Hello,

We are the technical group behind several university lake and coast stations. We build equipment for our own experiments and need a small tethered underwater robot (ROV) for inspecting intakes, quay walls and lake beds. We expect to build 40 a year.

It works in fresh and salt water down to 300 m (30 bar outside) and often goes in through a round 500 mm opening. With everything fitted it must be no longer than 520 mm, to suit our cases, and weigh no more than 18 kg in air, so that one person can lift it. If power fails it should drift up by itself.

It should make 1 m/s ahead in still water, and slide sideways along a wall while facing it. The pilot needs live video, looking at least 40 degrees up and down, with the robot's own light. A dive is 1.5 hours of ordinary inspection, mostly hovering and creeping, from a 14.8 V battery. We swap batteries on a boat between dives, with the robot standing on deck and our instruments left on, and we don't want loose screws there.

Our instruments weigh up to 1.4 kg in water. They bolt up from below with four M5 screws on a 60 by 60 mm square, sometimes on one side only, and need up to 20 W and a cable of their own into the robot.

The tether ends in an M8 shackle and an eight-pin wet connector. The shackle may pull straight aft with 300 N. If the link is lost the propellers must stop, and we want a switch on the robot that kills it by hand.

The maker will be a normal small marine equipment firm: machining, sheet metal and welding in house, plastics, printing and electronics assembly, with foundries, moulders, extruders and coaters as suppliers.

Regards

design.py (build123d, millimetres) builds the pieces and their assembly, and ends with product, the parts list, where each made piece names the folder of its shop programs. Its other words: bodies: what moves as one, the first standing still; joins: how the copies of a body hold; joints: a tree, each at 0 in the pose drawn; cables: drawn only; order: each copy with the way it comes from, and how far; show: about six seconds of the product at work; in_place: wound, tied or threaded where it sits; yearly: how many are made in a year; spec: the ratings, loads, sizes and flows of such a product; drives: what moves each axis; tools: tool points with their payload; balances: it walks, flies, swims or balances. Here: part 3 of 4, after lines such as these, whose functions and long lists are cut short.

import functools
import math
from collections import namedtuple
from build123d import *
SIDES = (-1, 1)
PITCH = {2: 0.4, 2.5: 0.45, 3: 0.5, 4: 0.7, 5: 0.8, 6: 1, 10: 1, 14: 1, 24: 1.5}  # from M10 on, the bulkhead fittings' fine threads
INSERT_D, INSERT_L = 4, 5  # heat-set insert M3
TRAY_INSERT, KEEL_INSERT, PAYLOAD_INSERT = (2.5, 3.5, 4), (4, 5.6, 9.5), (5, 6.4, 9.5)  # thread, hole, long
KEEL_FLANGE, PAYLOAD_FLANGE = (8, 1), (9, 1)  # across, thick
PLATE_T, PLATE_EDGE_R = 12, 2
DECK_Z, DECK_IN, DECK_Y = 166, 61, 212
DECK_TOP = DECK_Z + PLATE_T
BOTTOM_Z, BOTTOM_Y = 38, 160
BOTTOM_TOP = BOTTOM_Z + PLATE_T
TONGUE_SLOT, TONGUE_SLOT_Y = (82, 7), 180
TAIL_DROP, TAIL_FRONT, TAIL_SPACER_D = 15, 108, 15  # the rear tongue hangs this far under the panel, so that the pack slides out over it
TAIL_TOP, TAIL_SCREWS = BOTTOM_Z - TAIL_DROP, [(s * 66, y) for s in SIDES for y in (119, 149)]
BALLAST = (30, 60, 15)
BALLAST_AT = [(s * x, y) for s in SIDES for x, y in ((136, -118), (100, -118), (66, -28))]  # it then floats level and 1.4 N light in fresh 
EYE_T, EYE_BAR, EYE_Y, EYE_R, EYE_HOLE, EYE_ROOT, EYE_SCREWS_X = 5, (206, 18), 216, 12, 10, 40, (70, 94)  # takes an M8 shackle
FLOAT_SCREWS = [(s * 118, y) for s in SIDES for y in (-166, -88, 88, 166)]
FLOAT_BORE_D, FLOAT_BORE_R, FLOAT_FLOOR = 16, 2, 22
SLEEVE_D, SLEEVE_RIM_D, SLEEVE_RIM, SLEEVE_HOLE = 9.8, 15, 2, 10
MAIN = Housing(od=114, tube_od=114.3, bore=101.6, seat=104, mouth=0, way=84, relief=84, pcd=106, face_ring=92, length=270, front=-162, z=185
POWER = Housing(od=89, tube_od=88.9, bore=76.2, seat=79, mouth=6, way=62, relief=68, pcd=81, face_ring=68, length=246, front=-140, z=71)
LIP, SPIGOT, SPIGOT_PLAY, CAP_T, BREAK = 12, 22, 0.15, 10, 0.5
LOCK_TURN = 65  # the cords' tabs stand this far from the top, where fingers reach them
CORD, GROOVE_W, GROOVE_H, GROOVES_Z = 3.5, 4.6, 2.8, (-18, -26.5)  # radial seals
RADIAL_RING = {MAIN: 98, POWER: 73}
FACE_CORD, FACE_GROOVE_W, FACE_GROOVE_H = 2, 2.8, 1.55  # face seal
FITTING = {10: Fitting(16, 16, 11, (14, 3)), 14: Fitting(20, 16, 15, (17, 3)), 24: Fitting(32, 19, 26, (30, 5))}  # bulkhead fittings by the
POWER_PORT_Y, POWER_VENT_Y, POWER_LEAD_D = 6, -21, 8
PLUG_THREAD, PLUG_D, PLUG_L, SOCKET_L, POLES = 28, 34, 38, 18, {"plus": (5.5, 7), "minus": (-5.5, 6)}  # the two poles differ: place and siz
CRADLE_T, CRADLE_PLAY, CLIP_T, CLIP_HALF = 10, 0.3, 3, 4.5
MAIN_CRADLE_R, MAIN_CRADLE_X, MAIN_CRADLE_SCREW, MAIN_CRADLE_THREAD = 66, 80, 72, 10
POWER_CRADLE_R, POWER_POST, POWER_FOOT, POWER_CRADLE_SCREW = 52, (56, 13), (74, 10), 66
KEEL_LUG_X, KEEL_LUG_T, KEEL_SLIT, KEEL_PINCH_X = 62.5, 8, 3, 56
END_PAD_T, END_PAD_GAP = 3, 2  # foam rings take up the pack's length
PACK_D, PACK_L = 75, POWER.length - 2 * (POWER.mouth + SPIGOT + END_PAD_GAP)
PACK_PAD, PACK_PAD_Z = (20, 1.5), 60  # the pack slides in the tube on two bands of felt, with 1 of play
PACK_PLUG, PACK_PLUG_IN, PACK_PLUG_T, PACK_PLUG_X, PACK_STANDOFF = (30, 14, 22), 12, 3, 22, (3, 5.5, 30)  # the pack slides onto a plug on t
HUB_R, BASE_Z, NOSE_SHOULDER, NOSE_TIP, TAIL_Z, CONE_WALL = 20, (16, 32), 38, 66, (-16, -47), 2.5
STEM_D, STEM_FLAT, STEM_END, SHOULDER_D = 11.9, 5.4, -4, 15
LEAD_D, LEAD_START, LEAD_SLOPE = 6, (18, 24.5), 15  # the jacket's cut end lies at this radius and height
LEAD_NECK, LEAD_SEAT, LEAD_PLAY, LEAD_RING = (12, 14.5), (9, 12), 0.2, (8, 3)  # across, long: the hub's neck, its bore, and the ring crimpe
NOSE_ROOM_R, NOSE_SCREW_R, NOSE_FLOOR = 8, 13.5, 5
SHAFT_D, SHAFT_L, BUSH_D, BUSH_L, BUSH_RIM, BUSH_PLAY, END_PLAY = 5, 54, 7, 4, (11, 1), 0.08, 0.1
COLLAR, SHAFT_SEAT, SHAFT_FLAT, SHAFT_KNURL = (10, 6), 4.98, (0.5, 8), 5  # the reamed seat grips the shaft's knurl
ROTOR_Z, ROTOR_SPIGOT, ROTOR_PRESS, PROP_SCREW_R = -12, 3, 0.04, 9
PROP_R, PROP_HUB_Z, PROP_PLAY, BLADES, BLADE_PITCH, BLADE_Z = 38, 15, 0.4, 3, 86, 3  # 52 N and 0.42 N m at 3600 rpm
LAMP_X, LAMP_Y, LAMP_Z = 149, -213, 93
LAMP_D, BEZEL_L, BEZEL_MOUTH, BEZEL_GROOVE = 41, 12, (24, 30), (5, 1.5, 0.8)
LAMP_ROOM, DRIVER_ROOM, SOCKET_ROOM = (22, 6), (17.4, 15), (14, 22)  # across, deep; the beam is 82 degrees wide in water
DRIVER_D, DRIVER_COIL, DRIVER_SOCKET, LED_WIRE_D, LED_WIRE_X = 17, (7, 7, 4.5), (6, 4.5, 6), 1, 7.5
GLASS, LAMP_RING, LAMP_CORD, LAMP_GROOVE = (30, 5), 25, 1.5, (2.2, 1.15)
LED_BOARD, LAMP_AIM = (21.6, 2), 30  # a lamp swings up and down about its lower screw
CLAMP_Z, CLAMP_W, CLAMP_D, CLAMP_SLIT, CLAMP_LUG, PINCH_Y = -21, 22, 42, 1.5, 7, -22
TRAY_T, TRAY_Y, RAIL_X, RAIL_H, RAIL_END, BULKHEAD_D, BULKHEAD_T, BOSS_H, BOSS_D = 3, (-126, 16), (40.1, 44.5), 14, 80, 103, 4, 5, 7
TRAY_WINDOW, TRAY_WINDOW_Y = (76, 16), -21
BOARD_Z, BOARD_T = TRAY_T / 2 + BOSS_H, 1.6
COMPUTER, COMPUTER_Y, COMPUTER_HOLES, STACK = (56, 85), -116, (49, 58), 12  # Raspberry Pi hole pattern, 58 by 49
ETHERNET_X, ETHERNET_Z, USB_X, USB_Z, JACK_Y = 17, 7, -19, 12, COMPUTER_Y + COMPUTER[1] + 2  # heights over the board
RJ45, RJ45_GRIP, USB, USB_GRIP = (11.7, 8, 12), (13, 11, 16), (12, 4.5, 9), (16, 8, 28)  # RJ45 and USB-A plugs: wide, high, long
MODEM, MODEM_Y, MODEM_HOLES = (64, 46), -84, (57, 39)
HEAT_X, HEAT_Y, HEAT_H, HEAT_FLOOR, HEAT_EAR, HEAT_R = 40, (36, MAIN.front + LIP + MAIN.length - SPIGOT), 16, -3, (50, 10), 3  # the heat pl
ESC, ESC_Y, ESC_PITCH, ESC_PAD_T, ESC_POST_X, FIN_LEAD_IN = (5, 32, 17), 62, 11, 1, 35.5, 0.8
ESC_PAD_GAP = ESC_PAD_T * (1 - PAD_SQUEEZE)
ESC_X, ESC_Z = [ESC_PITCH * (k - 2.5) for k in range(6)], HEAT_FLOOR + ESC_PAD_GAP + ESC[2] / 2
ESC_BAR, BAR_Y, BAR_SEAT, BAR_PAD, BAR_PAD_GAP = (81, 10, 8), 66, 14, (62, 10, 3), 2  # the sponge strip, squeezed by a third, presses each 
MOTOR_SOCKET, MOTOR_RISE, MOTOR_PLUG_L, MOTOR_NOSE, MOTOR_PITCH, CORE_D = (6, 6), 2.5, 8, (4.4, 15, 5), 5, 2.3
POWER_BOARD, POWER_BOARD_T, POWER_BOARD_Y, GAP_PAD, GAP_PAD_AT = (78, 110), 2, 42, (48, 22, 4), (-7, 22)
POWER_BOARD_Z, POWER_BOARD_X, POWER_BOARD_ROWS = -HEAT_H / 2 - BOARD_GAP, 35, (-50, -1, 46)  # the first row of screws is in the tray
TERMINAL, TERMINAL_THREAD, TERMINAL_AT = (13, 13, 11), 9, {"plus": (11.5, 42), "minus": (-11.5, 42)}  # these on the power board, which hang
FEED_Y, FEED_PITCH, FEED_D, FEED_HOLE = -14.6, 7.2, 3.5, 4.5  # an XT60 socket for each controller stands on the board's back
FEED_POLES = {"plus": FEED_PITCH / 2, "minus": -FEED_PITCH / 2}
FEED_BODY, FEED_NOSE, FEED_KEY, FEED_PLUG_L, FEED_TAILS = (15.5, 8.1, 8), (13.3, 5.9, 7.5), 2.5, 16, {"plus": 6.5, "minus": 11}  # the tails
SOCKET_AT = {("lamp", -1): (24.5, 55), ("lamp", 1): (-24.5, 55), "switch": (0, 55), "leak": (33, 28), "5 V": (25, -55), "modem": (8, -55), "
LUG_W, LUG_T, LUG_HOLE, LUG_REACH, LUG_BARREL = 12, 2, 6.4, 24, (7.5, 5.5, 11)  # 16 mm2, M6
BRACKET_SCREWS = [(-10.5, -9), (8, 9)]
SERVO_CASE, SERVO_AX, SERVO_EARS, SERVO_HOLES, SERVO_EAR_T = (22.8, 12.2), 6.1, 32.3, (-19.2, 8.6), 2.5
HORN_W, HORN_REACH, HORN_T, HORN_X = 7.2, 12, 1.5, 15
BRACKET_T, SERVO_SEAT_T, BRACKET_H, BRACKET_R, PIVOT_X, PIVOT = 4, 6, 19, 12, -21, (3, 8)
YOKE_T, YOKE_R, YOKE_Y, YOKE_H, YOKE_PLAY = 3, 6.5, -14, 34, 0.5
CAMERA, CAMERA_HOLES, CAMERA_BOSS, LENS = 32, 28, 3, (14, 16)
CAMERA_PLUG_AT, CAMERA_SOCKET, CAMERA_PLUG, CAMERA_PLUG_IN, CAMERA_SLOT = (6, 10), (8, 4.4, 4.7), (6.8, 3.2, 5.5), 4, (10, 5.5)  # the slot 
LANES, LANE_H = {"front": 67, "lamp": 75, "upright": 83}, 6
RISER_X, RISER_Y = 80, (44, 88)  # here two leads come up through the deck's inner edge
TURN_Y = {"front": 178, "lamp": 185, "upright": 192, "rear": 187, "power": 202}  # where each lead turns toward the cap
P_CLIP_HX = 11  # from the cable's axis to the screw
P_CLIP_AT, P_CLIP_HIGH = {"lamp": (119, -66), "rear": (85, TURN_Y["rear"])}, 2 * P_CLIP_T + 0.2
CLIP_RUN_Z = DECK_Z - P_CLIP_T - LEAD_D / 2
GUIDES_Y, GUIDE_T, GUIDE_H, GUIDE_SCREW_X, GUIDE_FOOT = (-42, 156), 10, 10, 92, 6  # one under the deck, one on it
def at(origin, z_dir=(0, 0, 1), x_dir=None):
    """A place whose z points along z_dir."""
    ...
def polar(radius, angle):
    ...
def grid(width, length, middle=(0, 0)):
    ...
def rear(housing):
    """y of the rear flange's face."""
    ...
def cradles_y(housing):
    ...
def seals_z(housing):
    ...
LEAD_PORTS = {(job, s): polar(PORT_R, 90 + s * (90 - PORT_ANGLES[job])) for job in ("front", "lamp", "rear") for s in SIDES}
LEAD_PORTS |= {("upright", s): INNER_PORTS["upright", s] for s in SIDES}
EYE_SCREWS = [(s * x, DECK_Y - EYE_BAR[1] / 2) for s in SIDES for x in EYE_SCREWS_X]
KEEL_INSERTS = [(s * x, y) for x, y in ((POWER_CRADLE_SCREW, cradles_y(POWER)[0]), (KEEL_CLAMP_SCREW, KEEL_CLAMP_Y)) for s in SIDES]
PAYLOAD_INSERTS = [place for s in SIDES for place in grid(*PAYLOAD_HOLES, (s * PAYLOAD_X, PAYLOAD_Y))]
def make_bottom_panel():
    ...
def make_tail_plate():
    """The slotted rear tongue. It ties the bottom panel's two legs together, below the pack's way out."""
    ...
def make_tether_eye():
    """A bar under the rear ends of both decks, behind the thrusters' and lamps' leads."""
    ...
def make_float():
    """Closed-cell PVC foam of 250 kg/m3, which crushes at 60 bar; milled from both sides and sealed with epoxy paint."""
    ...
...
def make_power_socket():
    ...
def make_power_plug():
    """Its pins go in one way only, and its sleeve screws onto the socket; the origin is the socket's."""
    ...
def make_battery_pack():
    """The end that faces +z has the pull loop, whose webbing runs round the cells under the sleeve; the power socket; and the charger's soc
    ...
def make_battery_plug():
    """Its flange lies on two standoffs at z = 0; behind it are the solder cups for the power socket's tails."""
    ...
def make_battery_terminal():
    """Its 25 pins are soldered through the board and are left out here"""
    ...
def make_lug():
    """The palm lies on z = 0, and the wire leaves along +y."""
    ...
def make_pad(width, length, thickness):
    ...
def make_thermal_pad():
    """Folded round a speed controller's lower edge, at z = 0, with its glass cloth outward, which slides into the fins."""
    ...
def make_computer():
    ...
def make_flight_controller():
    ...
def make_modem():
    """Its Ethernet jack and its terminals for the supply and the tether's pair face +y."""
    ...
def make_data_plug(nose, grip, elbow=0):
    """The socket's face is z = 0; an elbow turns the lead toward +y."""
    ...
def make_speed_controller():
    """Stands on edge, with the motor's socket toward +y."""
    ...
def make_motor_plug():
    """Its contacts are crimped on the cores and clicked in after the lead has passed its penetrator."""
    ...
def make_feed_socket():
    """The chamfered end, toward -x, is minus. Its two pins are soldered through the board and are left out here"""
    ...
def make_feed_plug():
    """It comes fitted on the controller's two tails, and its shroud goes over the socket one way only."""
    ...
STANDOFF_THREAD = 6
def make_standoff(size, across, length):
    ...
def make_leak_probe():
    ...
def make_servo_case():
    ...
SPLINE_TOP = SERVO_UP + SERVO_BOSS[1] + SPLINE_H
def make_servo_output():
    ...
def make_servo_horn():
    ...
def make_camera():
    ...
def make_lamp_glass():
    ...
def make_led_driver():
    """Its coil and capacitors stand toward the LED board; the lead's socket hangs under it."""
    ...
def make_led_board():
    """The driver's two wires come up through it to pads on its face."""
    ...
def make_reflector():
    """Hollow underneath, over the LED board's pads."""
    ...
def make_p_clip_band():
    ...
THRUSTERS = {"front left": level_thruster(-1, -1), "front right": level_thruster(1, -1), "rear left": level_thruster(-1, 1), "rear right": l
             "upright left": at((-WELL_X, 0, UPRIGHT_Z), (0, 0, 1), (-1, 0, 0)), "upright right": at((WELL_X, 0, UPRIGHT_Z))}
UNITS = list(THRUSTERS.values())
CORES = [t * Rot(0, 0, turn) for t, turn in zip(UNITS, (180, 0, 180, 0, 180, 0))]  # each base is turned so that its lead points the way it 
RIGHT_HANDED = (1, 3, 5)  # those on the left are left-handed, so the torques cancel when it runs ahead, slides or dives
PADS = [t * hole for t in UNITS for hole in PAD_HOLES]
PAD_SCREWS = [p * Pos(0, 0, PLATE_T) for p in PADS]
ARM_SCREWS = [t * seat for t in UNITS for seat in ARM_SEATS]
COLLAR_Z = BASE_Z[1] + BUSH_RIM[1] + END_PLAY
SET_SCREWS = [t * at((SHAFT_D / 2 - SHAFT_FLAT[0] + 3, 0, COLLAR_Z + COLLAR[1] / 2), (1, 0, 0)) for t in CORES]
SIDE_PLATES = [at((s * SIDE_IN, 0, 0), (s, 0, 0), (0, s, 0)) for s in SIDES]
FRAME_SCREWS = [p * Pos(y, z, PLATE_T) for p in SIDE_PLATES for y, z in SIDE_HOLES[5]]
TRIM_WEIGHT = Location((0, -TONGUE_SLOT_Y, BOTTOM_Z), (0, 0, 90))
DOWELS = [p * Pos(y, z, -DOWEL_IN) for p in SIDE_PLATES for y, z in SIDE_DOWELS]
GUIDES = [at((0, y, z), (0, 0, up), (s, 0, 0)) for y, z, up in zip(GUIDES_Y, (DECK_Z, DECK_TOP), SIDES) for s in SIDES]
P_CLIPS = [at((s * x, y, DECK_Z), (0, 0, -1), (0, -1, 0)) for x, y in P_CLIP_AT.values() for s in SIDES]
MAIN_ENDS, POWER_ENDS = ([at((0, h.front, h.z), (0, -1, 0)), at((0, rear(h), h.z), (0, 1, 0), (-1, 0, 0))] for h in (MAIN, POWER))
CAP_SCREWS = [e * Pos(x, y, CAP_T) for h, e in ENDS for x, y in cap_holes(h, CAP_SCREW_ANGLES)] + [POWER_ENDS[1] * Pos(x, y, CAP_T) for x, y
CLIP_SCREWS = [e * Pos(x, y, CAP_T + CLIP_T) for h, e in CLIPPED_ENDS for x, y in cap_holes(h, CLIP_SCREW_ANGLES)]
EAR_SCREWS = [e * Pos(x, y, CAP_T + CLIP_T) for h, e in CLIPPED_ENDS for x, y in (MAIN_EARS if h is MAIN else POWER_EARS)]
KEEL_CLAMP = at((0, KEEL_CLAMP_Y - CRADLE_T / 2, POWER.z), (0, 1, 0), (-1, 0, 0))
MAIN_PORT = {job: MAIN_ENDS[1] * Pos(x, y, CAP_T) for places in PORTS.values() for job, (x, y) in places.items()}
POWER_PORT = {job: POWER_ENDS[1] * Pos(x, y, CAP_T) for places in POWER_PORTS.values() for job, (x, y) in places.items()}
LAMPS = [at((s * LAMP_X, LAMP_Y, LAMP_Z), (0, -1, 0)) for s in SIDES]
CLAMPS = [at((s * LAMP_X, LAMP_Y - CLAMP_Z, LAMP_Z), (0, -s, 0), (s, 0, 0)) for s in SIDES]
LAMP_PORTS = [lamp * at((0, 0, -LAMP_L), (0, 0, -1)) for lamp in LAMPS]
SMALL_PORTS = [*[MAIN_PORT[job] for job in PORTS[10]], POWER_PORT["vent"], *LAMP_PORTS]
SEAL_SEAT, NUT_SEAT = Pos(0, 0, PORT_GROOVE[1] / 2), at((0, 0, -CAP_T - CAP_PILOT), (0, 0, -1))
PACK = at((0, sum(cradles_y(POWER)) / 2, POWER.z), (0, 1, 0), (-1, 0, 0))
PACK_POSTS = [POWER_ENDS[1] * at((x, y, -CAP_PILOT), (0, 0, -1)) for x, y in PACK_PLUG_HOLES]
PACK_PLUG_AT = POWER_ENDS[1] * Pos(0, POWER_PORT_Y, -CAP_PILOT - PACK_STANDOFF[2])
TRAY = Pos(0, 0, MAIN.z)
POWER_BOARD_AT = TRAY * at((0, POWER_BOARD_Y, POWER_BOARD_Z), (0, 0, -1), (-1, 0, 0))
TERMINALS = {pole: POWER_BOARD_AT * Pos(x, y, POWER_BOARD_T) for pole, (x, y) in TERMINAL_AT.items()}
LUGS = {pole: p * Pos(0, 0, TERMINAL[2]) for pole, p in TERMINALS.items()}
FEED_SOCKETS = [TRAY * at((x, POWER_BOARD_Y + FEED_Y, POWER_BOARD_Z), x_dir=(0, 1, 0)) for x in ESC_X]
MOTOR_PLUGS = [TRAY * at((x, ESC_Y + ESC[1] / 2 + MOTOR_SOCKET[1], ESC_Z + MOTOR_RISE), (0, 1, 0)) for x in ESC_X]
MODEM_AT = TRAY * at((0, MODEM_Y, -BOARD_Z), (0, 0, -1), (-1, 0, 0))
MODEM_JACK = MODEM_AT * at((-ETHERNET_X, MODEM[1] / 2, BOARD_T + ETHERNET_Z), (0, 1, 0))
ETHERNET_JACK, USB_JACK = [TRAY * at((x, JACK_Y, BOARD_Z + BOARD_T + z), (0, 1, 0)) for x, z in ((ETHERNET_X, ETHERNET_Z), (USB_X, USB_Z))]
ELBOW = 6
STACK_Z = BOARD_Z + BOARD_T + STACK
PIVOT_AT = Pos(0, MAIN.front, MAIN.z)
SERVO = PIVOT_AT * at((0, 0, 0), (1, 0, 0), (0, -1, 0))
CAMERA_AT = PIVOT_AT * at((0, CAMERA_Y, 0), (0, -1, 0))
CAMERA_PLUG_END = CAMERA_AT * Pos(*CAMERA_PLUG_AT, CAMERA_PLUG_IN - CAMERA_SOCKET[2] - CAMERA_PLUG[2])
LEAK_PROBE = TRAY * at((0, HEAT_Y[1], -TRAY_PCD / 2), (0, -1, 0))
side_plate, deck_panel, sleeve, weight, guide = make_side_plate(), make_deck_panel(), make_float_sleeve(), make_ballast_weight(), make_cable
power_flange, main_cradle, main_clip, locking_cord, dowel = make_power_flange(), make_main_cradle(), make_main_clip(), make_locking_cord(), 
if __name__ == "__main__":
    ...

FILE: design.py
    payload_insert, tail_spacer = make_insert(*PAYLOAD_INSERT, PAYLOAD_FLANGE), make_ring(TAIL_SPACER_D, 5.3, TAIL_DROP)
    lead_ring, potting = make_ring(LEAD_RING[0], LEAD_D, LEAD_RING[1]), make_lead_potting()
    feed_socket, feed_plug, led_driver = make_feed_socket(), make_feed_plug(), make_led_driver()
    nozzle, base, nose_cone, rotor_base = make_nozzle(), make_thruster_base(), make_nose_cone(), make_rotor_base()
    right_propeller, left_propeller = make_right_propeller(), make_left_propeller()
    stator, magnet_ring, bush, collar, shaft = make_stator(), make_magnet_ring(), make_bush(), make_collar(), make_shaft()
    lamp_body, bezel, clamp, glass, led_board, reflector = make_lamp_body(), make_lamp_bezel(), make_lamp_clamp(), make_lamp_glass(), make_led_board(), make_reflector()
    penetrator, power_penetrator, vent_plug = make_penetrator(10, LEAD_D), make_penetrator(14, POWER_LEAD_D), make_vent_plug()
    nut = {size: make_nut(size, *fitting.nut) for size, fitting in FITTING.items()}
    controller, thermal_pad, motor_plug, terminal, lug = make_speed_controller(), make_thermal_pad(), make_motor_plug(), make_battery_terminal(), make_lug()
    standoff, plug_standoff = make_standoff(2.5, 5, STACK), make_standoff(*PACK_STANDOFF)
    insert, tray_insert, set_screw, arm_screw = make_insert(3, INSERT_D, INSERT_L), make_insert(*TRAY_INSERT), make_set_screw(), make_arm_screw()
    pack_pad, cable_clip = make_ring(PACK_D + 2 * PACK_PAD[1], PACK_D, PACK_PAD[0]), make_p_clip_band()
    keel_insert, end_pad = make_insert(*KEEL_INSERT, KEEL_FLANGE), make_ring(PACK_D - 1, POWER.relief - 2, END_PAD_T)
    screw, o_ring = functools.cache(make_screw), functools.cache(make_o_ring)
    assembly = Compound(children=[
        Pos(0, 0, BOTTOM_Z) * make_bottom_panel(),  # Bottom panel-1
        *[Pos(x, y, BOTTOM_TOP) * payload_insert for x, y in PAYLOAD_INSERTS],  # Payload insert
        Pos(0, 0, TAIL_TOP - PLATE_T) * make_tail_plate(),  # Tail plate-1
        *[Pos(x, y, TAIL_TOP) * tail_spacer for x, y in TAIL_SCREWS],  # Tail spacer
        *[at((x, y, TAIL_TOP - PLATE_T), (0, 0, -1)) * screw("ISO7380", 5, 40) for x, y in TAIL_SCREWS],  # Tail screw
        *[p * side_plate for p in SIDE_PLATES],  # Side plate
        *[Location((0, 0, DECK_Z + PLATE_T * (s < 0)), (0, 90 - s * 90, 0)) * deck_panel for s in SIDES],  # Deck panel
        *[p * dowel for p in DOWELS],  # Frame dowel
        *[p * screw("ISO7380", 5, 25) for p in FRAME_SCREWS],  # Frame screw
        Pos(0, 0, DECK_TOP) * make_float(),  # Float-1
        *[Pos(x, y, DECK_TOP) * sleeve for x, y in FLOAT_SCREWS],  # Float sleeve
        *[Pos(x, y, DECK_TOP + FLOAT_FLOOR + SLEEVE_RIM) * screw("ISO4762", 5, 35) for x, y in FLOAT_SCREWS],  # Float screw
        *[p * weight for p in [Pos(x, y, BOTTOM_Z) for x, y in BALLAST_AT] + [TRIM_WEIGHT]],  # Ballast weight
        *[at((x, y, BOTTOM_Z - BALLAST[2]), (0, 0, -1)) * screw("ISO7380", 5, 25) for x, y in BALLAST_AT],  # Ballast screw
        Pos(0, -TONGUE_SLOT_Y, BOTTOM_TOP) * make_ring(15, 5.3, 2),  # Trim washer-1
        Pos(0, -TONGUE_SLOT_Y, BOTTOM_TOP + 2) * screw("ISO7380", 5, 40),  # Trim screw-1
        at((0, -TONGUE_SLOT_Y, BOTTOM_Z - BALLAST[2]), (0, 0, -1)) * make_nut(5, 8, 4.7, 1.5),  # Trim nut-1
        Pos(0, 0, DECK_Z - EYE_T) * make_tether_eye(),  # Tether eye-1
        *[at((x, y, DECK_Z - EYE_T), (0, 0, -1)) * screw("ISO7380", 5, 16) for x, y in EYE_SCREWS],  # Eye screw
        *[p * guide for p in GUIDES],  # Cable guide
        *[p * Pos(GUIDE_SCREW_X, 0, GUIDE_FOOT) * screw("ISO7380", 4, 16) for p in GUIDES],  # Guide screw
        *[p * cable_clip for p in P_CLIPS],  # Cable clip
        *[p * Pos(P_CLIP_HX, 0, P_CLIP_HIGH) * screw("ISO7380", 4, 12) for p in P_CLIPS],  # Cable clip screw

        *[e * main_cradle for e in MAIN_ENDS],  # Main cradle
        *[Pos(s * MAIN_CRADLE_SCREW, y, DECK_TOP) * screw("ISO7380", 5, 20) for y in cradles_y(MAIN) for s in SIDES],  # Main cradle screw

        POWER_ENDS[0] * make_power_cradle(),  # Power cradle-1
        KEEL_CLAMP * make_power_clamp(),  # Power clamp-1
        KEEL_CLAMP * at((KEEL_PINCH_X, KEEL_LUG_TOP, CRADLE_T / 2), (0, 1, 0)) * screw("ISO4762", 4, 20),  # Power clamp screw-1
        *[Pos(x, y, BOTTOM_TOP) * keel_insert for x, y in KEEL_INSERTS],  # Keel insert
        *[at((x, y, BOTTOM_Z - POWER_FOOT[1]), (0, 0, -1)) * screw("ISO7380", 4, 20) for x, y in KEEL_INSERTS],  # Power cradle screw
        MAIN_ENDS[0] * Pos(0, 0, -LIP - MAIN.length / 2) * make_main_tube(),  # Main tube-1
        MAIN_ENDS[0] * make_dome_flange(),  # Dome flange-1
        MAIN_ENDS[1] * make_main_flange(),  # Main flange-1
        *[e * Pos(0, 0, z) * o_ring(RADIAL_RING[MAIN], CORD) for e in MAIN_ENDS for z in seals_z(MAIN)],  # Main radial seal
        *[e * Pos(0, 0, -FACE_GROOVE_H / 2) * o_ring(MAIN.face_ring, FACE_CORD) for e in MAIN_ENDS],  # Main face seal
        MAIN_ENDS[0] * make_dome(),  # Dome-1
        MAIN_ENDS[0] * make_dome_ring(),  # Dome ring-1
        MAIN_ENDS[1] * make_main_cap(),  # Main cap-1
        *[e * Pos(0, 0, CAP_T) * main_clip for e in MAIN_ENDS],  # Main clip
        PACK * Rot(0, 0, LOCK_TURN) * make_power_tube(),  # Power tube-1
        *[e * power_flange for e in POWER_ENDS],  # Power flange
        *[e * Pos(0, 0, z) * o_ring(RADIAL_RING[POWER], CORD) for e in POWER_ENDS for z in seals_z(POWER)],  # Power radial seal
        *[e * Location((0, 0, -LIP - POWER.mouth / 2), (0, 0, s * LOCK_TURN)) * locking_cord for e, s in zip(POWER_ENDS, SIDES)],  # Locking cord
        *[e * Pos(0, 0, -FACE_GROOVE_H / 2) * o_ring(POWER.face_ring, FACE_CORD) for e in POWER_ENDS],  # Power face seal
        POWER_ENDS[0] * make_power_front_cap(),  # Power front cap-1
        POWER_ENDS[1] * make_power_rear_cap(),  # Power rear cap-1
        POWER_ENDS[0] * Pos(0, 0, CAP_T) * make_power_clip(),  # Power clip-1
        *[p * screw("ISO4762", 3, 16) for p in CAP_SCREWS],  # Cap screw
        *[p * screw("ISO4762", 3, 20) for p in CLIP_SCREWS],  # Clip screw
        *[p * screw("ISO4762", 3, 10) for p in EAR_SCREWS],  # Ear screw
        *[p * penetrator for p in [MAIN_PORT[job] for job in LEAD_PORTS] + LAMP_PORTS],  # Penetrator
        *[p["vent"] * vent_plug for p in (MAIN_PORT, POWER_PORT)],  # Vent plug
        MAIN_PORT["switch"] * make_switch(),  # Switch-1
        MAIN_PORT["tether"] * make_tether_connector(),  # Tether connector-1
        MAIN_PORT["depth"] * make_depth_sensor(),  # Depth sensor-1
        MAIN_PORT["spare"] * make_blank_plug(),  # Blank plug-1
        *[p * SEAL_SEAT * o_ring(FITTING[10].ring, PORT_CORD) for p in SMALL_PORTS],  # Port seal
        *[p * NUT_SEAT * nut[10] for p in SMALL_PORTS[:-2]],  # Port nut
        *[MAIN_PORT[pole] * power_penetrator for pole in POLES],  # Power penetrator
        *[MAIN_PORT[pole] * SEAL_SEAT * o_ring(FITTING[14].ring, PORT_CORD) for pole in POLES],  # Power port seal
        *[MAIN_PORT[pole] * NUT_SEAT * nut[14] for pole in POLES],  # Power port nut
        POWER_PORT["power"] * make_power_socket(),  # Power socket-1
        POWER_PORT["power"] * SEAL_SEAT * o_ring(FITTING[24].ring, PORT_CORD),  # Socket seal-1
        POWER_PORT["power"] * NUT_SEAT * nut[24],  # Socket nut-1
        POWER_PORT["power"] * make_power_plug(),  # Power plug-1
        *[p * plug_standoff for p in PACK_POSTS],  # Plug standoff
        PACK_PLUG_AT * make_battery_plug(),  # Battery plug-1
        *[p * Pos(0, 0, PACK_STANDOFF[2] + PACK_PLUG_T) * screw("ISO4762", 3, 8) for p in PACK_POSTS],  # Plug screw
        PACK * make_battery_pack(),  # Battery pack-1
        *[PACK * Pos(0, 0, s * PACK_PAD_Z - PACK_PAD[0] / 2) * pack_pad for s in SIDES],  # Pack pad
        *[PACK * at((0, 0, s * PACK_L / 2), (0, 0, s)) * end_pad for s in SIDES],  # End pad

        TRAY * make_heat_plate(),  # Heat plate-1
        *[TRAY * at((x, HEAT_Y[1] - HEAT_EAR[1], z), (0, -1, 0)) * screw("ISO4762", 3, 16) for x, z in TRAY_HOLES],  # Heat plate screw
        TRAY * make_tray(),  # Tray-1
        *[TRAY * p * Pos(0, 0, RAIL_X[1] - HEAT_X) * screw("ISO4762", 3, 10) for p in RAIL_HOLES],  # Tray screw
        POWER_BOARD_AT * Pos(*GAP_PAD_AT) * make_pad(*GAP_PAD),  # Gap pad-1
        POWER_BOARD_AT * make_power_board(),  # Power board-1
        *[POWER_BOARD_AT * Pos(x, y, POWER_BOARD_T) * screw("TAPPING", 2.9, 9.5) for x, y in POWER_BOARD_HOLES[:2]],  # Board screw
        *[POWER_BOARD_AT * Pos(x, y, POWER_BOARD_T) * screw("ISO4762", 3, 8) for x, y in POWER_BOARD_HOLES[2:]],  # Power board screw
        *[p * terminal for p in TERMINALS.values()],  # Battery terminal
        *[p * lug for p in LUGS.values()],  # Cable lug
        *[p * Pos(0, 0, LUG_T) * screw("ISO7380", 6, 10) for p in LUGS.values()],  # Terminal screw
        *[p * feed_socket for p in FEED_SOCKETS],  # Feed socket
        *[p * Pos(0, 0, FEED_BODY[2]) * feed_plug for p in FEED_SOCKETS],  # Feed plug
        *[TRAY * Pos(x, ESC_Y, HEAT_FLOOR + ESC_PAD_GAP) * thermal_pad for x in ESC_X],  # Thermal pad
        *[TRAY * Pos(x, ESC_Y, ESC_Z) * controller for x in ESC_X],  # Speed controller
        *[p * motor_plug for p in MOTOR_PLUGS],  # Motor plug
        TRAY * Pos(0, BAR_Y, BAR_Z) * make_controller_bar(),  # Controller bar-1
        TRAY * Pos(0, BAR_Y, BAR_Z) * make_pad(*BAR_PAD),  # Bar pad-1
        *[TRAY * Pos(x, y, HEAT_H / 2 + BAR_SEAT) * screw("ISO4762", 3, 20) for x, y in ESC_POSTS],  # Bar screw
        *[TRAY * Pos(x, y, BOARD_Z) * tray_insert for x, y in COMPUTER_BOSSES],  # Tray insert
        TRAY * Pos(0, 0, BOARD_Z) * make_computer(),  # Computer-1
        *[TRAY * Pos(x, y, BOARD_Z + BOARD_T) * standoff for x, y in COMPUTER_BOSSES],  # Standoff
        TRAY * Pos(0, 0, STACK_Z) * make_flight_controller(),  # Flight controller-1
        *[TRAY * Pos(x, y, STACK_Z + BOARD_T) * screw("ISO4762", 2.5, 6) for x, y in COMPUTER_BOSSES],  # Stack screw
        MODEM_AT * make_modem(),  # Tether modem-1
        *[MODEM_AT * Pos(x, y, BOARD_T) * screw("TAPPING", 2.2, 6.5) for x, y in grid(*MODEM_HOLES)],  # Modem screw
        MODEM_JACK * make_data_plug(RJ45, RJ45_GRIP),  # Ethernet plug-1
        ETHERNET_JACK * make_data_plug(RJ45, RJ45_GRIP, ELBOW),  # Ethernet elbow-1
        USB_JACK * make_data_plug(USB, USB_GRIP),  # USB plug-1
        LEAK_PROBE * make_leak_probe(),  # Leak probe-1
        PIVOT_AT * make_servo_bracket(),  # Servo bracket-1
        *[PIVOT_AT * at((x, BRACKET_FOOT - 3, z), (0, -1, 0)) * screw("TAPPING", 2.9, 9.5) for x, z in BRACKET_SCREWS],  # Bracket screw
        SERVO * make_servo_case(),  # Servo case-1
        SERVO * make_servo_output(),  # Servo output-1
        SERVO * make_servo_horn(),  # Servo horn-1
        *[SERVO * Pos(x, 0, SERVO_EAR_T) * screw("TAPPING", 2.2, 8) for x in SERVO_HOLES],  # Servo screw
        PIVOT_AT * make_camera_cradle(),  # Camera cradle-1
        SERVO * Pos(0, 0, HORN_X + YOKE_T) * screw("ISO4762", 2, 8),  # Horn screw-1
        SERVO * Pos(0, 0, PIVOT_X + BRACKET_T - PIVOT[1]) * make_pin(*PIVOT),  # Pivot pin-1
        CAMERA_AT * make_camera(),  # Camera-1
        CAMERA_PLUG_END * Pos(0, 0, CAMERA_PLUG[2]) * make_pad(*CAMERA_PLUG),  # Camera plug-1
        *[CAMERA_AT * Pos(x, y, BOARD_T) * screw("TAPPING", 2.2, 6.5) for x, y in grid(CAMERA_HOLES, CAMERA_HOLES)],  # Camera screw

        *[t * nozzle for t in UNITS],  # Nozzle
        *[t * base for t in CORES],  # Thruster base
        *[t * nose_cone for t in CORES],  # Nose cone
        *[t * stator for t in CORES],  # Stator
        *[t * LEAD_RING_AT * lead_ring for t in CORES],  # Lead ring
        *[t * potting for t in CORES],  # Lead potting
        *[t * p * bush for t in CORES for p in (Pos(0, 0, BASE_Z[1]), at((0, 0, STEM_END), (0, 0, -1)))],  # Bush
        *[t * magnet_ring for t in CORES],  # Magnet ring
        *[t * rotor_base for t in CORES],  # Rotor base
        *[t * Pos(0, 0, ROTOR_Z) * shaft for t in CORES],  # Shaft
        *[t * Pos(0, 0, COLLAR_Z) * collar for t in CORES],  # Collar
        *[p * set_screw for p in SET_SCREWS],  # Set screw
        *[t * right_propeller for k, t in enumerate(CORES) if k in RIGHT_HANDED],  # Right propeller
        *[t * left_propeller for k, t in enumerate(CORES) if k not in RIGHT_HANDED],  # Left propeller
        *[t * at((x, y, -PROP_HUB_Z), (0, 0, -1)) * screw("ISO7380", 3, 8) for t in CORES for x, y in PROP_SCREWS],  # Propeller screw
        *[t * Pos(x, y, BASE_Z[1] + NOSE_FLOOR) * screw("TAPPING", 2.9, 13) for t in CORES for x, y in NOSE_SCREWS],  # Nose screw
        *[p * arm_screw for p in ARM_SCREWS],  # Arm screw
        *[p * insert for p in PADS],  # Pad insert
        *[p * screw("ISO7380", 3, 16) for p in PAD_SCREWS],  # Pad screw

        *[p * lamp_body for p in LAMPS],  # Lamp body
        *[p * Pos(0, 0, -DRIVER_ROOM[1]) * led_driver for p in LAMPS],  # LED driver
        *[p * Pos(0, 0, -LAMP_ROOM[1]) * led_board for p in LAMPS],  # LED board
        *[p * Pos(0, 0, LED_BOARD[1] - LAMP_ROOM[1]) * reflector for p in LAMPS],  # Reflector
        *[p * Pos(0, 0, -LAMP_GROOVE[1] / 2) * o_ring(LAMP_RING, LAMP_CORD) for p in LAMPS],  # Lamp seal
        *[p * glass for p in LAMPS],  # Lamp glass
        *[p * bezel for p in LAMPS],  # Lamp bezel
        *[p * Pos(x, y, BEZEL_L) * screw("ISO4762", 2, 16) for p in LAMPS for x, y in LAMP_SCREWS],  # Bezel screw
        *[p * clamp for p in CLAMPS],  # Lamp clamp
        *[p * q * insert for p in CLAMPS for q in (*CLAMP_INSERTS, PINCH_INSERT)],  # Clamp insert
        *[p * at((-CLAMP_LUG, PINCH_Y, 0), (-1, 0, 0)) * screw("ISO4762", 3, 14) for p in CLAMPS],  # Pinch screw
        *[p * q * Pos(0, 0, PLATE_T) * screw("ISO7380", 3, 16) for p in CLAMPS for q in CLAMP_INSERTS],  # Clamp screw
    ])


# ---------------------------------------------------------------- product

def xyz(vector):
    return [round(v, 4) + 0 for v in vector]


def spot(place, x=0, y=0, z=0):
    return (place * Pos(x, y, z)).position


def heading(place, sign=1):
    return xyz(place.z_axis.direction * sign)


def copies(name, count, group=0):
    """The names of one group of count copies."""
    return [f"{name}-{group * count + k + 1}" for k in range(count)]


def put(names, way=None, travel=40):
    return {"put": [names] if isinstance(names, str) else names} | ({"from": list(way), "travel": travel} if way else {})


def cable(diameter, corners, finish="black rubber", moving=0):
    """Straight runs between the corners, with bends of three diameters' radius; the first points may ride on the camera."""
    corners = [Vector(c) for c in corners]
    ways = [(b - a).normalized() for a, b in zip(corners, corners[1:])]
    points = [(corners[0], ways[0])]
    for corner, a, b in zip(corners[1:], ways, ways[1:]):
        reach = 3 * diameter * math.tan(math.radians(a.get_angle(b)) / 2)
        points += [(corner - a * reach, a), (corner + b * reach, b)]
    points.append((corners[-1], ways[-1]))
    return {"d": diameter, "finish": finish, "through": [["camera" if k < moving else "frame", xyz(p), xyz(w)] for k, (p, w) in enumerate(points)]}


def inside(*corners):
    """Corners given from the main housing's axis."""
    return [(x, y, z + MAIN.z) for x, y, z in corners]


STEM_Y = rear(MAIN) + CAP_T - FITTING[10].stem


def port(job, y):
    x, _, z = MAIN_PORT[job].position
    return x, y, z


def socket(job, height=2.5, out=0):
    """A point over a socket of the power board, or out before its mouth."""
    x, y = SOCKET_AT[job]
    return spot(POWER_BOARD_AT, x, y + out * math.copysign(1, y), POWER_BOARD_T + height)


def to_cap(job, side):
    """From a lead's lane on the deck round to its penetrator, and through it."""
    return [(side * LANES[job], TURN_Y[job], DECK_TOP + LANE_H), port((job, side), TURN_Y[job]), port((job, side), STEM_Y)]


def riser(job, side):
    return [(side * LANES[job], RISER_Y[0] + 10, DECK_Z - LANE_H), (side * LANES[job], RISER_Y[1] - 10, DECK_TOP + LANE_H)]


def thruster_leads(k, job, side):
    """At one end the three cores are soldered to the stator's phase ends, in the potting; at the other the jacket ends inside the penetrator, and they go on to the motor plug."""
    def out(radius):
        return spot(CORES[k], 0, radius, LEAD_START[1] + (radius - LEAD_START[0]) * math.tan(math.radians(LEAD_SLOPE)))

    if job == "front":
        run = [out(64), (side * LANES[job], -62, DECK_Z - LANE_H), *riser(job, side), *to_cap(job, side)]
    elif job == "upright":
        run = [out(58), (side * LANES[job], 64, DECK_TOP + LANE_H), *to_cap(job, side)]
    else:
        y = TURN_Y[job]
        run = [out(64), (out(64).X, y, CLIP_RUN_Z), (side * 54, y, CLIP_RUN_Z), port((job, side), y), port((job, side), STEM_Y)]
    plug = MOTOR_PLUGS[ESC_X.index(side * ESC_X[{"front": 3, "upright": 4, "rear": 5}[job]])]
    cores = []
    for n, colour in enumerate(("green", "white", "blue")):
        x, z = polar(CORE_D / math.sqrt(3), 120 * (n - 1))
        start, end = Vector(port((job, side), STEM_Y)) + (side * x, 0, z), spot(plug, 0, MOTOR_PITCH * (1 - n), MOTOR_PLUG_L)
        cores.append(cable(CORE_D, [start, start - (0, 5, 0), end + (0, 5, 0), end], f"{colour} plastic"))
        cores.append(cable(CORE_D, [spot(CORES[k], *p) for p in CORE_RUNS[n]], f"{colour} plastic"))
    return [cable(LEAD_D, [out(LEAD_START[0]), *run]), *cores]


def lamp_leads(lamp, side):
    (x, y), job = P_CLIP_AT["lamp"], ("lamp", side)
    return [cable(LEAD_D, [spot(lamp, z=-DRIVER_ROOM[1] - DRIVER_SOCKET[2]), (side * LAMP_X, -138, LAMP_Z), (side * LAMP_X, -138, CLIP_RUN_Z), (side * LAMP_X, y, CLIP_RUN_Z), (side * (x - 15), y, CLIP_RUN_Z),
                           (side * LANES["lamp"], y, DECK_Z - LANE_H), *riser("lamp", side), *to_cap("lamp", side)]),
            cable(2.5, [port(job, STEM_Y), port(job, STEM_Y - 5), *inside((side * 34, 112, -13)), socket(job, out=8), socket(job)], "red plastic"),
            *[cable(LED_WIRE_D, [spot(lamp, s * LED_WIRE_X, 0, z) for z in (BOARD_T - DRIVER_ROOM[1], LED_BOARD[1] - LAMP_ROOM[1])], f"{colour} plastic") for s, colour in zip(SIDES, ("black", "red"))]]


def battery_leads(pole):
    """From the battery plug to the socket in its cap, and from the power plug up to the lug on the power board."""
    x, finish = POLES[pole][0], "red rubber" if pole == "plus" else "black rubber"
    start, y = spot(POWER_PORT["power"], x, 0, PLUG_L), TURN_Y["power"]
    return [cable(POWER_LEAD_D, [spot(PACK_PLUG_AT, x, 0, 8), spot(POWER_PORT["power"], x, 0, -FITTING[24].stem)], finish),
            cable(POWER_LEAD_D, [start, (start.X, y, start.Z), port(pole, y), spot(LUGS[pole], 0, LUG_REACH, LUG_BARREL[0] / 2)], finish)]


def controller_leads(x):
    """Its own two tails, which arch over to its feed plug, and its pulse wire, which passes between the plugs."""
    front, gap, lane, y = ESC_Y - ESC[1] / 2, x + math.copysign(ESC_PITCH / 2, x), 0.7 * x, COMPUTER_Y + 53
    feeds = []
    for pole, z, colour in (("plus", 26, "red"), ("minus", 31, "black")):
        start, end = front + FEED_TAILS[pole], POWER_BOARD_Y + FEED_Y + FEED_POLES[pole]
        feeds.append(cable(FEED_D, inside((x, start, ESC_TOP), (x, start, z), (x, end, z), (x, end, POWER_BOARD_Z + FEED_BODY[2] + FEED_PLUG_L)), f"{colour} plastic"))
    return [*feeds, cable(1.5, inside((x, front, 11), (x, front - 4, 11), (gap, front - 12, 18), (gap, 18, 18), (lane, 12, 35), (lane, y, 35), (lane, y, STACK_Z + BOARD_T + 6)), "white plastic")]


def stack_lead(job, diameter):
    """From the power board's front edge up through the tray's window and on to the flight controller."""
    bend, y = socket(job, out=9), COMPUTER_Y + 14
    side = math.copysign(1, bend.X)
    return cable(diameter, [socket(job, out=-4), bend, *inside((side * 35, bend.Y, 2), (side * 33, bend.Y, 32), (side * 26, -70, 36), (side * 12, y, 36), (side * 12, y, STACK_Z + BOARD_T + 4))], "red plastic")


def servo_core(shift, finish):
    x, y = shift - 13, COMPUTER_Y + 14
    return cable(1.1, [spot(SERVO, SERVO_AX, 0, x), *inside((x, -172, 0), (x, -172, 11), (x, -150, 14), (x - 5, -135, 31), (x - 5, y, 31), (x - 5, y, STACK_Z + BOARD_T + 4))], finish)


def thruster_steps(k):
    """The lead is pushed in through the neck and up out of the well, gets its ring, and is drawn back until the ring seats; then it is soldered and potted."""
    n, nose, tail, inward = k + 1, heading(UNITS[k]), heading(UNITS[k], -1), heading(CORES[k] * LEAD_AT, -LEAD_SEAT[1] - 1)
    return {"group": f"thruster {n}", "steps": [
        put(f"Thruster base-{n}"), put(f"Stator-{n}", tail), {"put": [f"Lead ring-{n}"], "path": [inward, heading(UNITS[k], 30)]}, put(f"Lead potting-{n}") | {"in_place": "poured"},
        put(f"Bush-{2 * n - 1}", nose), put(f"Bush-{2 * n}", tail),
        {"group": f"rotor {n}", "steps": [put(f"Rotor base-{n}"), put(f"Shaft-{n}", nose), put(f"Magnet ring-{n}", nose, 60)]}, put(f"@rotor {n}", tail, 60),
        put(f"Collar-{n}", nose), put(f"Set screw-{n}", heading(SET_SCREWS[k])),
        put(PROPELLERS[k], tail), put(copies("Propeller screw", 2, k), tail), put(f"Nose cone-{n}", nose), put(copies("Nose screw", 2, k), nose, 50),
        put(f"Nozzle-{n}", tail, 70), *[put(name, heading(ARM_SCREWS[4 * k + j])) for j, name in enumerate(copies("Arm screw", 4, k))],
        put(copies("Pad insert", 4, k), heading(PADS[4 * k]))]}


def lamp_steps(k):
    """The penetrator goes in first; then the lead is drawn through it and plugged into the driver, whose wires are soldered to the LED board."""
    n, out = k + 1, (SIDES[k], 0, 0)
    return {"group": f"lamp {n}", "steps": [
        put(f"Lamp body-{n}"), put(f"Port seal-{len(SMALL_PORTS) - 1 + k}", AFT), put(f"Penetrator-{len(LEAD_PORTS) + n}", AFT),
        put(f"LED driver-{n}", FORE), put(f"LED board-{n}", FORE), put(f"Reflector-{n}", FORE), put(f"Lamp seal-{n}", FORE), put(f"Lamp glass-{n}", FORE), put(f"Lamp bezel-{n}", FORE), put(copies("Bezel screw", 6, k), FORE),
        put(f"Lamp clamp-{n}", AFT, 60), put(copies("Clamp insert", 3, k), out), put(f"Pinch screw-{n}", (-SIDES[k], 0, 0))]}


def controller_steps(n):
    return [{"group": f"controller {n}", "steps": [put(f"Speed controller-{n}"), put(f"Thermal pad-{n}", BELOW)]}, put(f"@controller {n}", ABOVE, 60)]


def flange_steps(copy, housing, k):
    return {"group": f"{housing} flange {k + 1}", "steps": [
        put(copy), put(copies(f"{housing} radial seal", 2, k)) | {"in_place": "opened"}, put(f"{housing} face seal-{k + 1}", (FORE, AFT)[k])]}


def made(material, finish, **more):
    return {"material": material, "finish": finish} | more


def stainless(name, **more):
    return {"bought": name, "material": "stainless steel 316", "finish": "stainless steel"} | more


def unit(name, material, finish, grams, **more):
    return {"bought": name, "material": material, "finish": finish, "grams": grams} | more


def thread(male, size, start, end, pitch=None):
    return {"male": male, "d": size, "pitch": pitch or PITCH[size], "from": start, "to": end}


def fitting(name, finish, grams, size=10, *more):
    return unit(name, "aluminium 6061-T6", finish, grams, threads=[thread(True, size, [0, 0, 0], [0, 0, -FITTING[size].stem]), *more])


def panel_nut(size, grams):
    across, high = FITTING[size].nut
    return unit(f"thin panel nut M{size}x{PITCH[size]}, hexagon {across}, {high} thick, brass", "brass C360", "nickel", grams, threads=[thread(False, size, [0, 0, 0], [0, 0, high])])


def brass_standoff(size, across, length, grams):
    return unit(f"male-female hexagon standoff M{size} x {length} + {STANDOFF_THREAD}, {across} across flats, brass", "brass C360", "brass", grams,
                threads=[thread(True, size, [0, 0, -1.5 * PITCH[size]], [0, 0, -STANDOFF_THREAD]), thread(False, size, [0, 0, length], [0, 0, length - STANDOFF_THREAD])])


def seal(bore, cord):
    return {"bought": f"ORING {bore}x{cord}", "material": "rubber NBR", "finish": "black rubber"}


FORE, AFT, ABOVE, BELOW, LEFT, RIGHT = (0, -1, 0), (0, 1, 0), (0, 0, 1), (0, 0, -1), (-1, 0, 0), (1, 0, 0)
PROPELLERS = [f"{'Right' if k in RIGHT_HANDED else 'Left'} propeller-{sum((j in RIGHT_HANDED) == (k in RIGHT_HANDED) for j in range(k + 1))}" for k in range(len(UNITS))]
DECK_DOWELS, BOTTOM_DOWELS = [copies("Frame dowel", 2, k) for k in (0, 2)], copies("Frame dowel", 2, 1) + copies("Frame dowel", 2, 3)
ALLOY, BLACK_ALLOY = "aluminium 6061-T6", "black anodised"
MADE = {
    **dict.fromkeys(["Bottom panel", "Tail plate", "Side plate", "Deck panel"], made("HDPE", "black plastic")),
    "Float": made("foam", "#1489d8 paint"),  # 250 kg/m3: with its paint it weighs 1.5 kg, and the ballast is set for that
    **dict.fromkeys(["Main tube", "Main flange", "Dome flange", "Dome ring", "Main cap", "Main cradle", "Main clip", "Power tube", "Power flange", "Power front cap", "Power rear cap",
                     "Power cradle", "Power clamp", "Power clip", "Float sleeve", "Rotor base", "Lamp body"], made(ALLOY, BLACK_ALLOY)),
    "Heat plate": made(ALLOY, "aluminium"), "Tether eye": made("stainless steel 316", "stainless steel"),
    "Lamp bezel": made(ALLOY, "aluminium"), "Dome": made("acrylic", "clear"), "Nozzle": made("PC", "black plastic"),
    "Ballast weight": made("stainless steel 316", "black paint"), "Shaft": made("stainless steel 316", "stainless steel"),
    **dict.fromkeys(["Thruster base", "Nose cone", "Right propeller", "Left propeller", "Lamp clamp", "Cable guide", "Tray", "Controller bar",
                     "Servo bracket", "Camera cradle"], made("PA12", "black plastic")),
    "Power board": made("FR4", "green"),
}
MOTOR = "frameless brushless outrunner motor 2813, 470 KV, 20 V 32 A, stator potted with a neck for its phase ends, and ring epoxy-coated for flooded running"
POWER_CONNECTOR = "wet-mate bulkhead power connector M24, two unlike poles, 160 A, 30 bar, with locking sleeve and 16 mm2 tails"
PATCH_LEAD = "Ethernet patch lead 4 mm, with one straight and one angled RJ45 plug"
SERVO_NAME = "hobby servo micro 13 g, metal gears, 0.18 N m"
BOUGHT = {
    **dict.fromkeys(["Frame screw", "Ballast screw"], stainless("ISO7380 M5x25")), **dict.fromkeys(["Pad screw", "Clamp screw"], stainless("ISO7380 M3x16")),
    **dict.fromkeys(["Ear screw", "Tray screw"], stainless("ISO4762 M3x10")), **dict.fromkeys(["Board screw", "Bracket screw"], stainless("TAPPING 2.9x9.5")),
    **dict.fromkeys(["Cap screw", "Heat plate screw"], stainless("ISO4762 M3x16")), **dict.fromkeys(["Plug screw", "Power board screw"], stainless("ISO4762 M3x8")),

    **dict.fromkeys(["Modem screw", "Camera screw"], stainless("TAPPING 2.2x6.5")), **dict.fromkeys(["Pad insert", "Clamp insert"], stainless("INSERT M3x5")),
    "Keel insert": stainless("flanged heat-set insert M4 x 9.5, knurl 6.3 for a 5.6 hole, flange 8 x 1", threads=[thread(False, 4, [0, 0, KEEL_FLANGE[1]], [0, 0, -KEEL_INSERT[2]])]),
    "Payload insert": stainless("flanged heat-set insert M5 x 9.5, knurl 7.1 for a 6.4 hole, flange 9 x 1", threads=[thread(False, 5, [0, 0, PAYLOAD_FLANGE[1]], [0, 0, -PAYLOAD_INSERT[2]])]),
    **dict.fromkeys(["Trim screw", "Tail screw"], stainless("ISO7380 M5x40")), **dict.fromkeys(["Clip screw", "Bar screw"], stainless("ISO4762 M3x20")),
    "Tail spacer": unit("round spacer 5.3 x 15 x 15, acetal, black", "pom", "black plastic", 3.3), "Power clamp screw": stainless("ISO4762 M4x20"),
    "Lead ring": stainless("crimp ring 6 x 8 x 3 for a cable jacket"), "Lead potting": unit("two-part polyurethane potting resin for subsea cable joints", "polyurethane", "black plastic", 2.8),
    "Tray insert": {"bought": "INSERT M2.5x4"}, "Float screw": stainless("ISO4762 M5x35"), "Trim nut": stainless("ISO7040 M5"),
    "Trim washer": stainless("heavy washer DIN7349 M5, 2 thick"), "Guide screw": stainless("ISO7380 M4x16"), "Cable clip screw": stainless("ISO7380 M4x12"),
    "Eye screw": stainless("ISO7380 M5x16"), "Terminal screw": stainless("ISO7380 M6x10"), "Frame dowel": stainless("ISO2338 4x16"),
    "Main cradle screw": stainless("ISO7380 M5x20"), "Power cradle screw": stainless("ISO7380 M4x20"),
    "Stack screw": stainless("ISO4762 M2.5x6"), "Horn screw": stainless("ISO4762 M2x8"), "Set screw": stainless("ISO4026 M3x3"),
    "Propeller screw": stainless("ISO7380 M3x8"), "Nose screw": stainless("TAPPING 2.9x13"), "Bezel screw": stainless("ISO4762 M2x16"), "Pinch screw": stainless("ISO4762 M3x14"),
    "Servo screw": stainless("TAPPING 2.2x8"), "Pivot pin": stainless("ISO2338 3x8"),
    "Arm screw": stainless("countersunk thread-forming screw 2.5 x 10 for plastics", threads=[thread(True, 2.5, [0, 0, -1.5], [0, 0, -ARM_SCREW_L], -1.1)]),
    "Collar": stainless("shaft collar DIN705 A5", threads=[thread(False, 3, [COLLAR[0] / 2, 0, COLLAR[1] / 2], [SHAFT_D / 2, 0, COLLAR[1] / 2])]),
    "Main radial seal": seal(RADIAL_RING[MAIN], CORD), "Power radial seal": seal(RADIAL_RING[POWER], CORD),
    "Main face seal": seal(MAIN.face_ring, FACE_CORD), "Power face seal": seal(POWER.face_ring, FACE_CORD),
    "Port seal": seal(FITTING[10].ring, PORT_CORD), "Power port seal": seal(FITTING[14].ring, PORT_CORD), "Socket seal": seal(FITTING[24].ring, PORT_CORD), "Lamp seal": seal(LAMP_RING, LAMP_CORD),
    "Locking cord": unit("nylon locking cord 2 mm with pull tab", "pa6", "black plastic", 0.9, flexible=True),
    "Penetrator": fitting("compression cable penetrator gland M10 for a 6 mm jacket, 30 bar", BLACK_ALLOY, 9),
    "Power penetrator": fitting("compression cable penetrator gland M14 for an 8 mm jacket, 30 bar", BLACK_ALLOY, 13, 14),
    "Vent plug": fitting("pressure relief valve with vacuum test port, M10, opens at 0.3 bar, holds 30 bar outside", BLACK_ALLOY, 10),
    "Switch": fitting("bulkhead rotary switch M10, 16 across, 30 V 1 A, 30 bar", BLACK_ALLOY, 14), "Depth sensor": fitting("pressure sensor 30 bar, I2C, 3.3 V, M10", BLACK_ALLOY, 11),
    "Tether connector": fitting("wet-mate bulkhead connector, 8 pins, M10, 16 across, long neck, 30 bar", "black rubber", 26), "Blank plug": fitting("blank penetrator M10, 30 bar", BLACK_ALLOY, 8),
    "Port nut": panel_nut(10, 2.4), "Power port nut": panel_nut(14, 2.5), "Socket nut": panel_nut(24, 14),
    "Battery pack": unit("lithium-ion battery pack 14.8 V 18 Ah, 4S4P 21700, 160 A, with protection board, thermistor, 175 A fuse, balance socket and webbing pull loop", "cells in PVC", "blue plastic", 1240),
    "Battery plug": unit("panel-mount battery plug, two poles, polarised, anti-spark, 180 A", "pa6, glass-filled", "black plastic", 26), "Plug standoff": brass_standoff(*PACK_STANDOFF, 6.7),
    "Pack pad": unit("self-adhesive felt tape 20 x 1.5", "felt", "black felt", 2), "End pad": unit("self-adhesive foam ring 74 x 66 x 3", "foam", "black rubber", 0.6),
    "Cable clip": unit("nylon P-clip 6 mm, 10 wide, M4, black", "pa6", "black plastic", 0.6, flexible=True),
    "Power socket": fitting(POWER_CONNECTOR, BLACK_ALLOY, 70, 24, thread(True, PLUG_THREAD, [0, 0, SOCKET_L], [0, 0, PORT_BODY_L], 1.5)),
    "Power plug": unit(POWER_CONNECTOR, "rubber CR", "black rubber", 45, threads=[thread(False, PLUG_THREAD, [0, 0, PORT_BODY_L + 1], [0, 0, SOCKET_L], 1.5)]),
    "Battery terminal": unit("high-current board terminal M6, 25 pins, 250 A", "brass C360", "tin", 14, threads=[thread(False, 6, [0, 0, TERMINAL[2]], [0, 0, TERMINAL[2] - TERMINAL_THREAD])]),
    "Cable lug": unit("tubular cable lug 16 mm2 for M6", "copper, tinned", "tin", 4.9), "Motor plug": unit("keyed three-pole motor plug with crimp contacts, 30 A", "pa6", "yellow plastic", 3),
    "Feed socket": unit("XT60 board socket, upright, keyed, two poles, 30 A", "pa6", "yellow plastic", 3.5), "Feed plug": unit("XT60 plug, keyed, two poles, 30 A", "pa6", "yellow plastic", 3.5),
    "Thermal pad": unit("self-adhesive thermal pad 1 mm, 3 W/mK, 20 Shore 00, glass cloth on one face", "silicone", "grey rubber", 2.5),
    "Gap pad": unit("self-adhesive thermal gap pad 4 mm, 5 W/mK, 20 Shore 00, insulating", "silicone", "grey rubber", 12),
    "Bar pad": unit("self-adhesive silicone sponge strip 10 x 3, firm", "foam", "grey rubber", 1), "Camera plug": unit("keyed four-pole plug, 1.25 pitch, on the camera's lead", "pa6", "white plastic", 0.1),
    "Ethernet plug": unit(PATCH_LEAD, "PC", "blue plastic", 3), "Ethernet elbow": unit(PATCH_LEAD, "PC", "blue plastic", 4), "USB plug": unit("USB-A plug, moulded on the camera's lead", "PVC", "black plastic", 5),
    "Stator": unit(MOTOR, "electrical steel M270-35A", "copper", 58), "Magnet ring": unit(MOTOR, "stainless steel 430", "dark grey paint", 46),
    "Bush": unit("flanged plain bush 5 x 7 x 5, flange 11, for running under water, water uptake under 0.1 %", "PPS with carbon fibre and PTFE", "dark grey plastic", 0.25),
    "Speed controller": unit("brushless speed controller module, reversing, 7 to 26 V 30 A, with three-pole motor socket and 2.5 mm2 supply tails", "FR4", "blue plastic", 18),
    "Computer": unit("single-board computer 85 x 56, 5 V 6 W", "FR4", "green plastic", 46),
    "Flight controller": unit("flight controller board with gyroscope, accelerometer, compass and barometer, 5 V 1 W", "FR4", "blue plastic", 24),
    "Tether modem": unit("power-line Ethernet modem board, 7 to 28 V 2.5 W", "FR4", "blue plastic", 30),
    "Leak probe": unit("self-adhesive leak sensor probe, 3.3 V", "FR4", "yellow plastic", 0.5),
    "Standoff": brass_standoff(2.5, 5, STACK, 2.1),
    "Servo case": unit(SERVO_NAME, "pa6, glass-filled", "black plastic", 12.7), "Servo horn": unit("short one-arm horn for a 21-tooth spline", "pom", "white plastic", 0.4),
    "Servo output": unit(SERVO_NAME, "brass", "brass", 0.7, threads=[thread(False, 2, [0, 0, SPLINE_TOP], [0, 0, SPLINE_TOP - 4.6])]),
    "Camera": unit("USB camera module 1080p, 32 x 32, with 110 degree M12 lens, 5 V 1 W", "FR4", "black plastic", 17),
    "LED board": unit("white LED on a round aluminium board, 1500 lm, 6 V 13 W", ALLOY, "white plastic", 2.5),
    "LED driver": unit("round step-down constant-current driver module 17 mm, 9 to 20 V in, 2.2 A out, with thermal foldback at 70 C and two-pole socket", "FR4", "green plastic", 2.5),
    "Reflector": unit("wide LED reflector 21.6 x 4", "PC", "chrome", 0.8), "Lamp glass": unit("toughened sight glass 30 x 5", "glass", "clear", 8.8),
}

# Rails. 14.8 V, 154 A with all six drives at their peak and a payload: pack (160 A, 175 A fuse), battery plug (180 A), wet-mate connector (160 A), two 16 mm2 leads
#   (wet but for 50 mm), M6 terminals (250 A), and the power board's master switch, four MOSFETs in the minus line. Behind that switch:
#   six 30 A speed controllers (24.6 A each at most), each on its own 30 A fuse, XT60 socket and two 2.5 mm2 tails, with a motor plug and a three-core lead to its stator;
#   two lamps, 1 A each, through a 3 A fuse and the board's lamp switch to the driver in each lamp; the modem, 0.2 A, and the 5 V regulator, through another 3 A fuse;
#   a payload, up to 2 A, through a third 3 A fuse, the board's payload socket and the main cap's blanked hole.
#   The flight controller reads the shunts and holds the mean over ten seconds to 90 A, for the heat.
# 5 V, 3 A: the power board's regulator, through the 5 V lead to flight controller and computer; from them servo (0.8 A), camera and sensors.
# Signals. Flight controller: six pulse wires to the controllers, the servo lead, the depth sensor's lead, and the control lead to the power board
#   (current, voltage, leak probe, lamp dimming). Computer: camera by USB; Ethernet to the modem, and its pair to the tether connector.
# Stop. The bulkhead switch feeds the master switch's gates: off, or with its lead broken, drives, lamps, modem and computer are all dead.
#   A lost link and the console's disarm end the pulses. The pack comes out aft, with the vehicle standing, and is charged outside it.
# The lamps are cooled by the water; in air their drivers dim them.
# All wet leads are water-blocked and have polyurethane jackets. The penetrators seal on the jacket; at a thruster its end is potted in the base, behind a crimped ring that takes a pull.
# A thin lead of several cores is one cable here; the small plugs on the boards and in the lamps are left out
CABLES = [
    *[lead for k, name in enumerate(THRUSTERS) for lead in thruster_leads(k, name.split()[0], SIDES[k % 2])],
    *[lead for lamp, side in zip(LAMPS, SIDES) for lead in lamp_leads(lamp, side)],
    *battery_leads("plus"), *battery_leads("minus"),
    *[lead for x in ESC_X for lead in controller_leads(x)],
    stack_lead("5 V", 2.5), stack_lead("control", 2),
    cable(2.5, [port("tether", STEM_Y), port("tether", 100), *inside((0, 80, 28), (0, TRAY_WINDOW_Y, 28), (0, TRAY_WINDOW_Y, -12), (0, MODEM_Y + MODEM[1] / 2, -12))], "yellow plastic"),
    cable(4, [spot(MODEM_JACK, z=RJ45_GRIP[2]), (ETHERNET_X, JACK_Y + RJ45_GRIP[2] / 2, MODEM_JACK.position.Z), spot(ETHERNET_JACK, 0, RJ45_GRIP[1] / 2 + ELBOW, RJ45_GRIP[2] / 2)], "blue plastic"),
    cable(2, [socket("modem"), socket("modem", out=15), *[spot(MODEM_AT, SOCKET_AT["modem"][0], MODEM[1] / 2 + y, BOARD_T + 4) for y in (15, 0)]], "red plastic"),
    cable(2, [port("depth", STEM_Y), port("depth", 120), *inside((8, 96, 40), (8, COMPUTER_Y + 40, 40), (8, COMPUTER_Y + 40, STACK_Z + BOARD_T + 4))], "white plastic"),
    cable(2, [port("switch", STEM_Y), port("switch", 120), *inside((0, 112, 24)), socket("switch", out=15), socket("switch")], "white plastic"),
    cable(1.2, [spot(LEAK_PROBE, z=3), *inside((0, 80, -46)), socket("leak", 20), socket("leak", 6)], "white plastic"),
    *[servo_core(1.2 * k, f"{colour} plastic") for k, colour in enumerate(("brown", "red", "orange"))],
    cable(2.5, [spot(CAMERA_PLUG_END), *inside((6, -168, 10), (6, -168, 34), (6, -146, 34), (6, -137, 20), (4, -110, 41), (-15, -84, 41), (-15, 9, 41)),
                spot(USB_JACK, z=USB_GRIP[2] + 10), spot(USB_JACK, z=USB_GRIP[2])], moving=2),  # its loop lets the camera tilt
]

product = {
    "name": "Six-thruster inspection ROV",
    "yearly": 40,
    "pieces": {name: {"folder": name.lower().replace(" ", "_")} | piece for name, piece in MADE.items()} | BOUGHT,
    "bodies": {
        "frame": ["Bottom panel-1"],
        **{f"{name} rotor": [PROPELLERS[k], *[f"{piece}-{k + 1}" for piece in ("Magnet ring", "Rotor base", "Shaft", "Collar", "Set screw")], *copies("Propeller screw", 2, k)]
           for k, name in enumerate(THRUSTERS)},
        "camera": ["Camera cradle-1", "Camera-1", "Camera plug-1", "Servo output-1", "Servo horn-1", "Horn screw-1", *copies("Camera screw", 4)],
    },
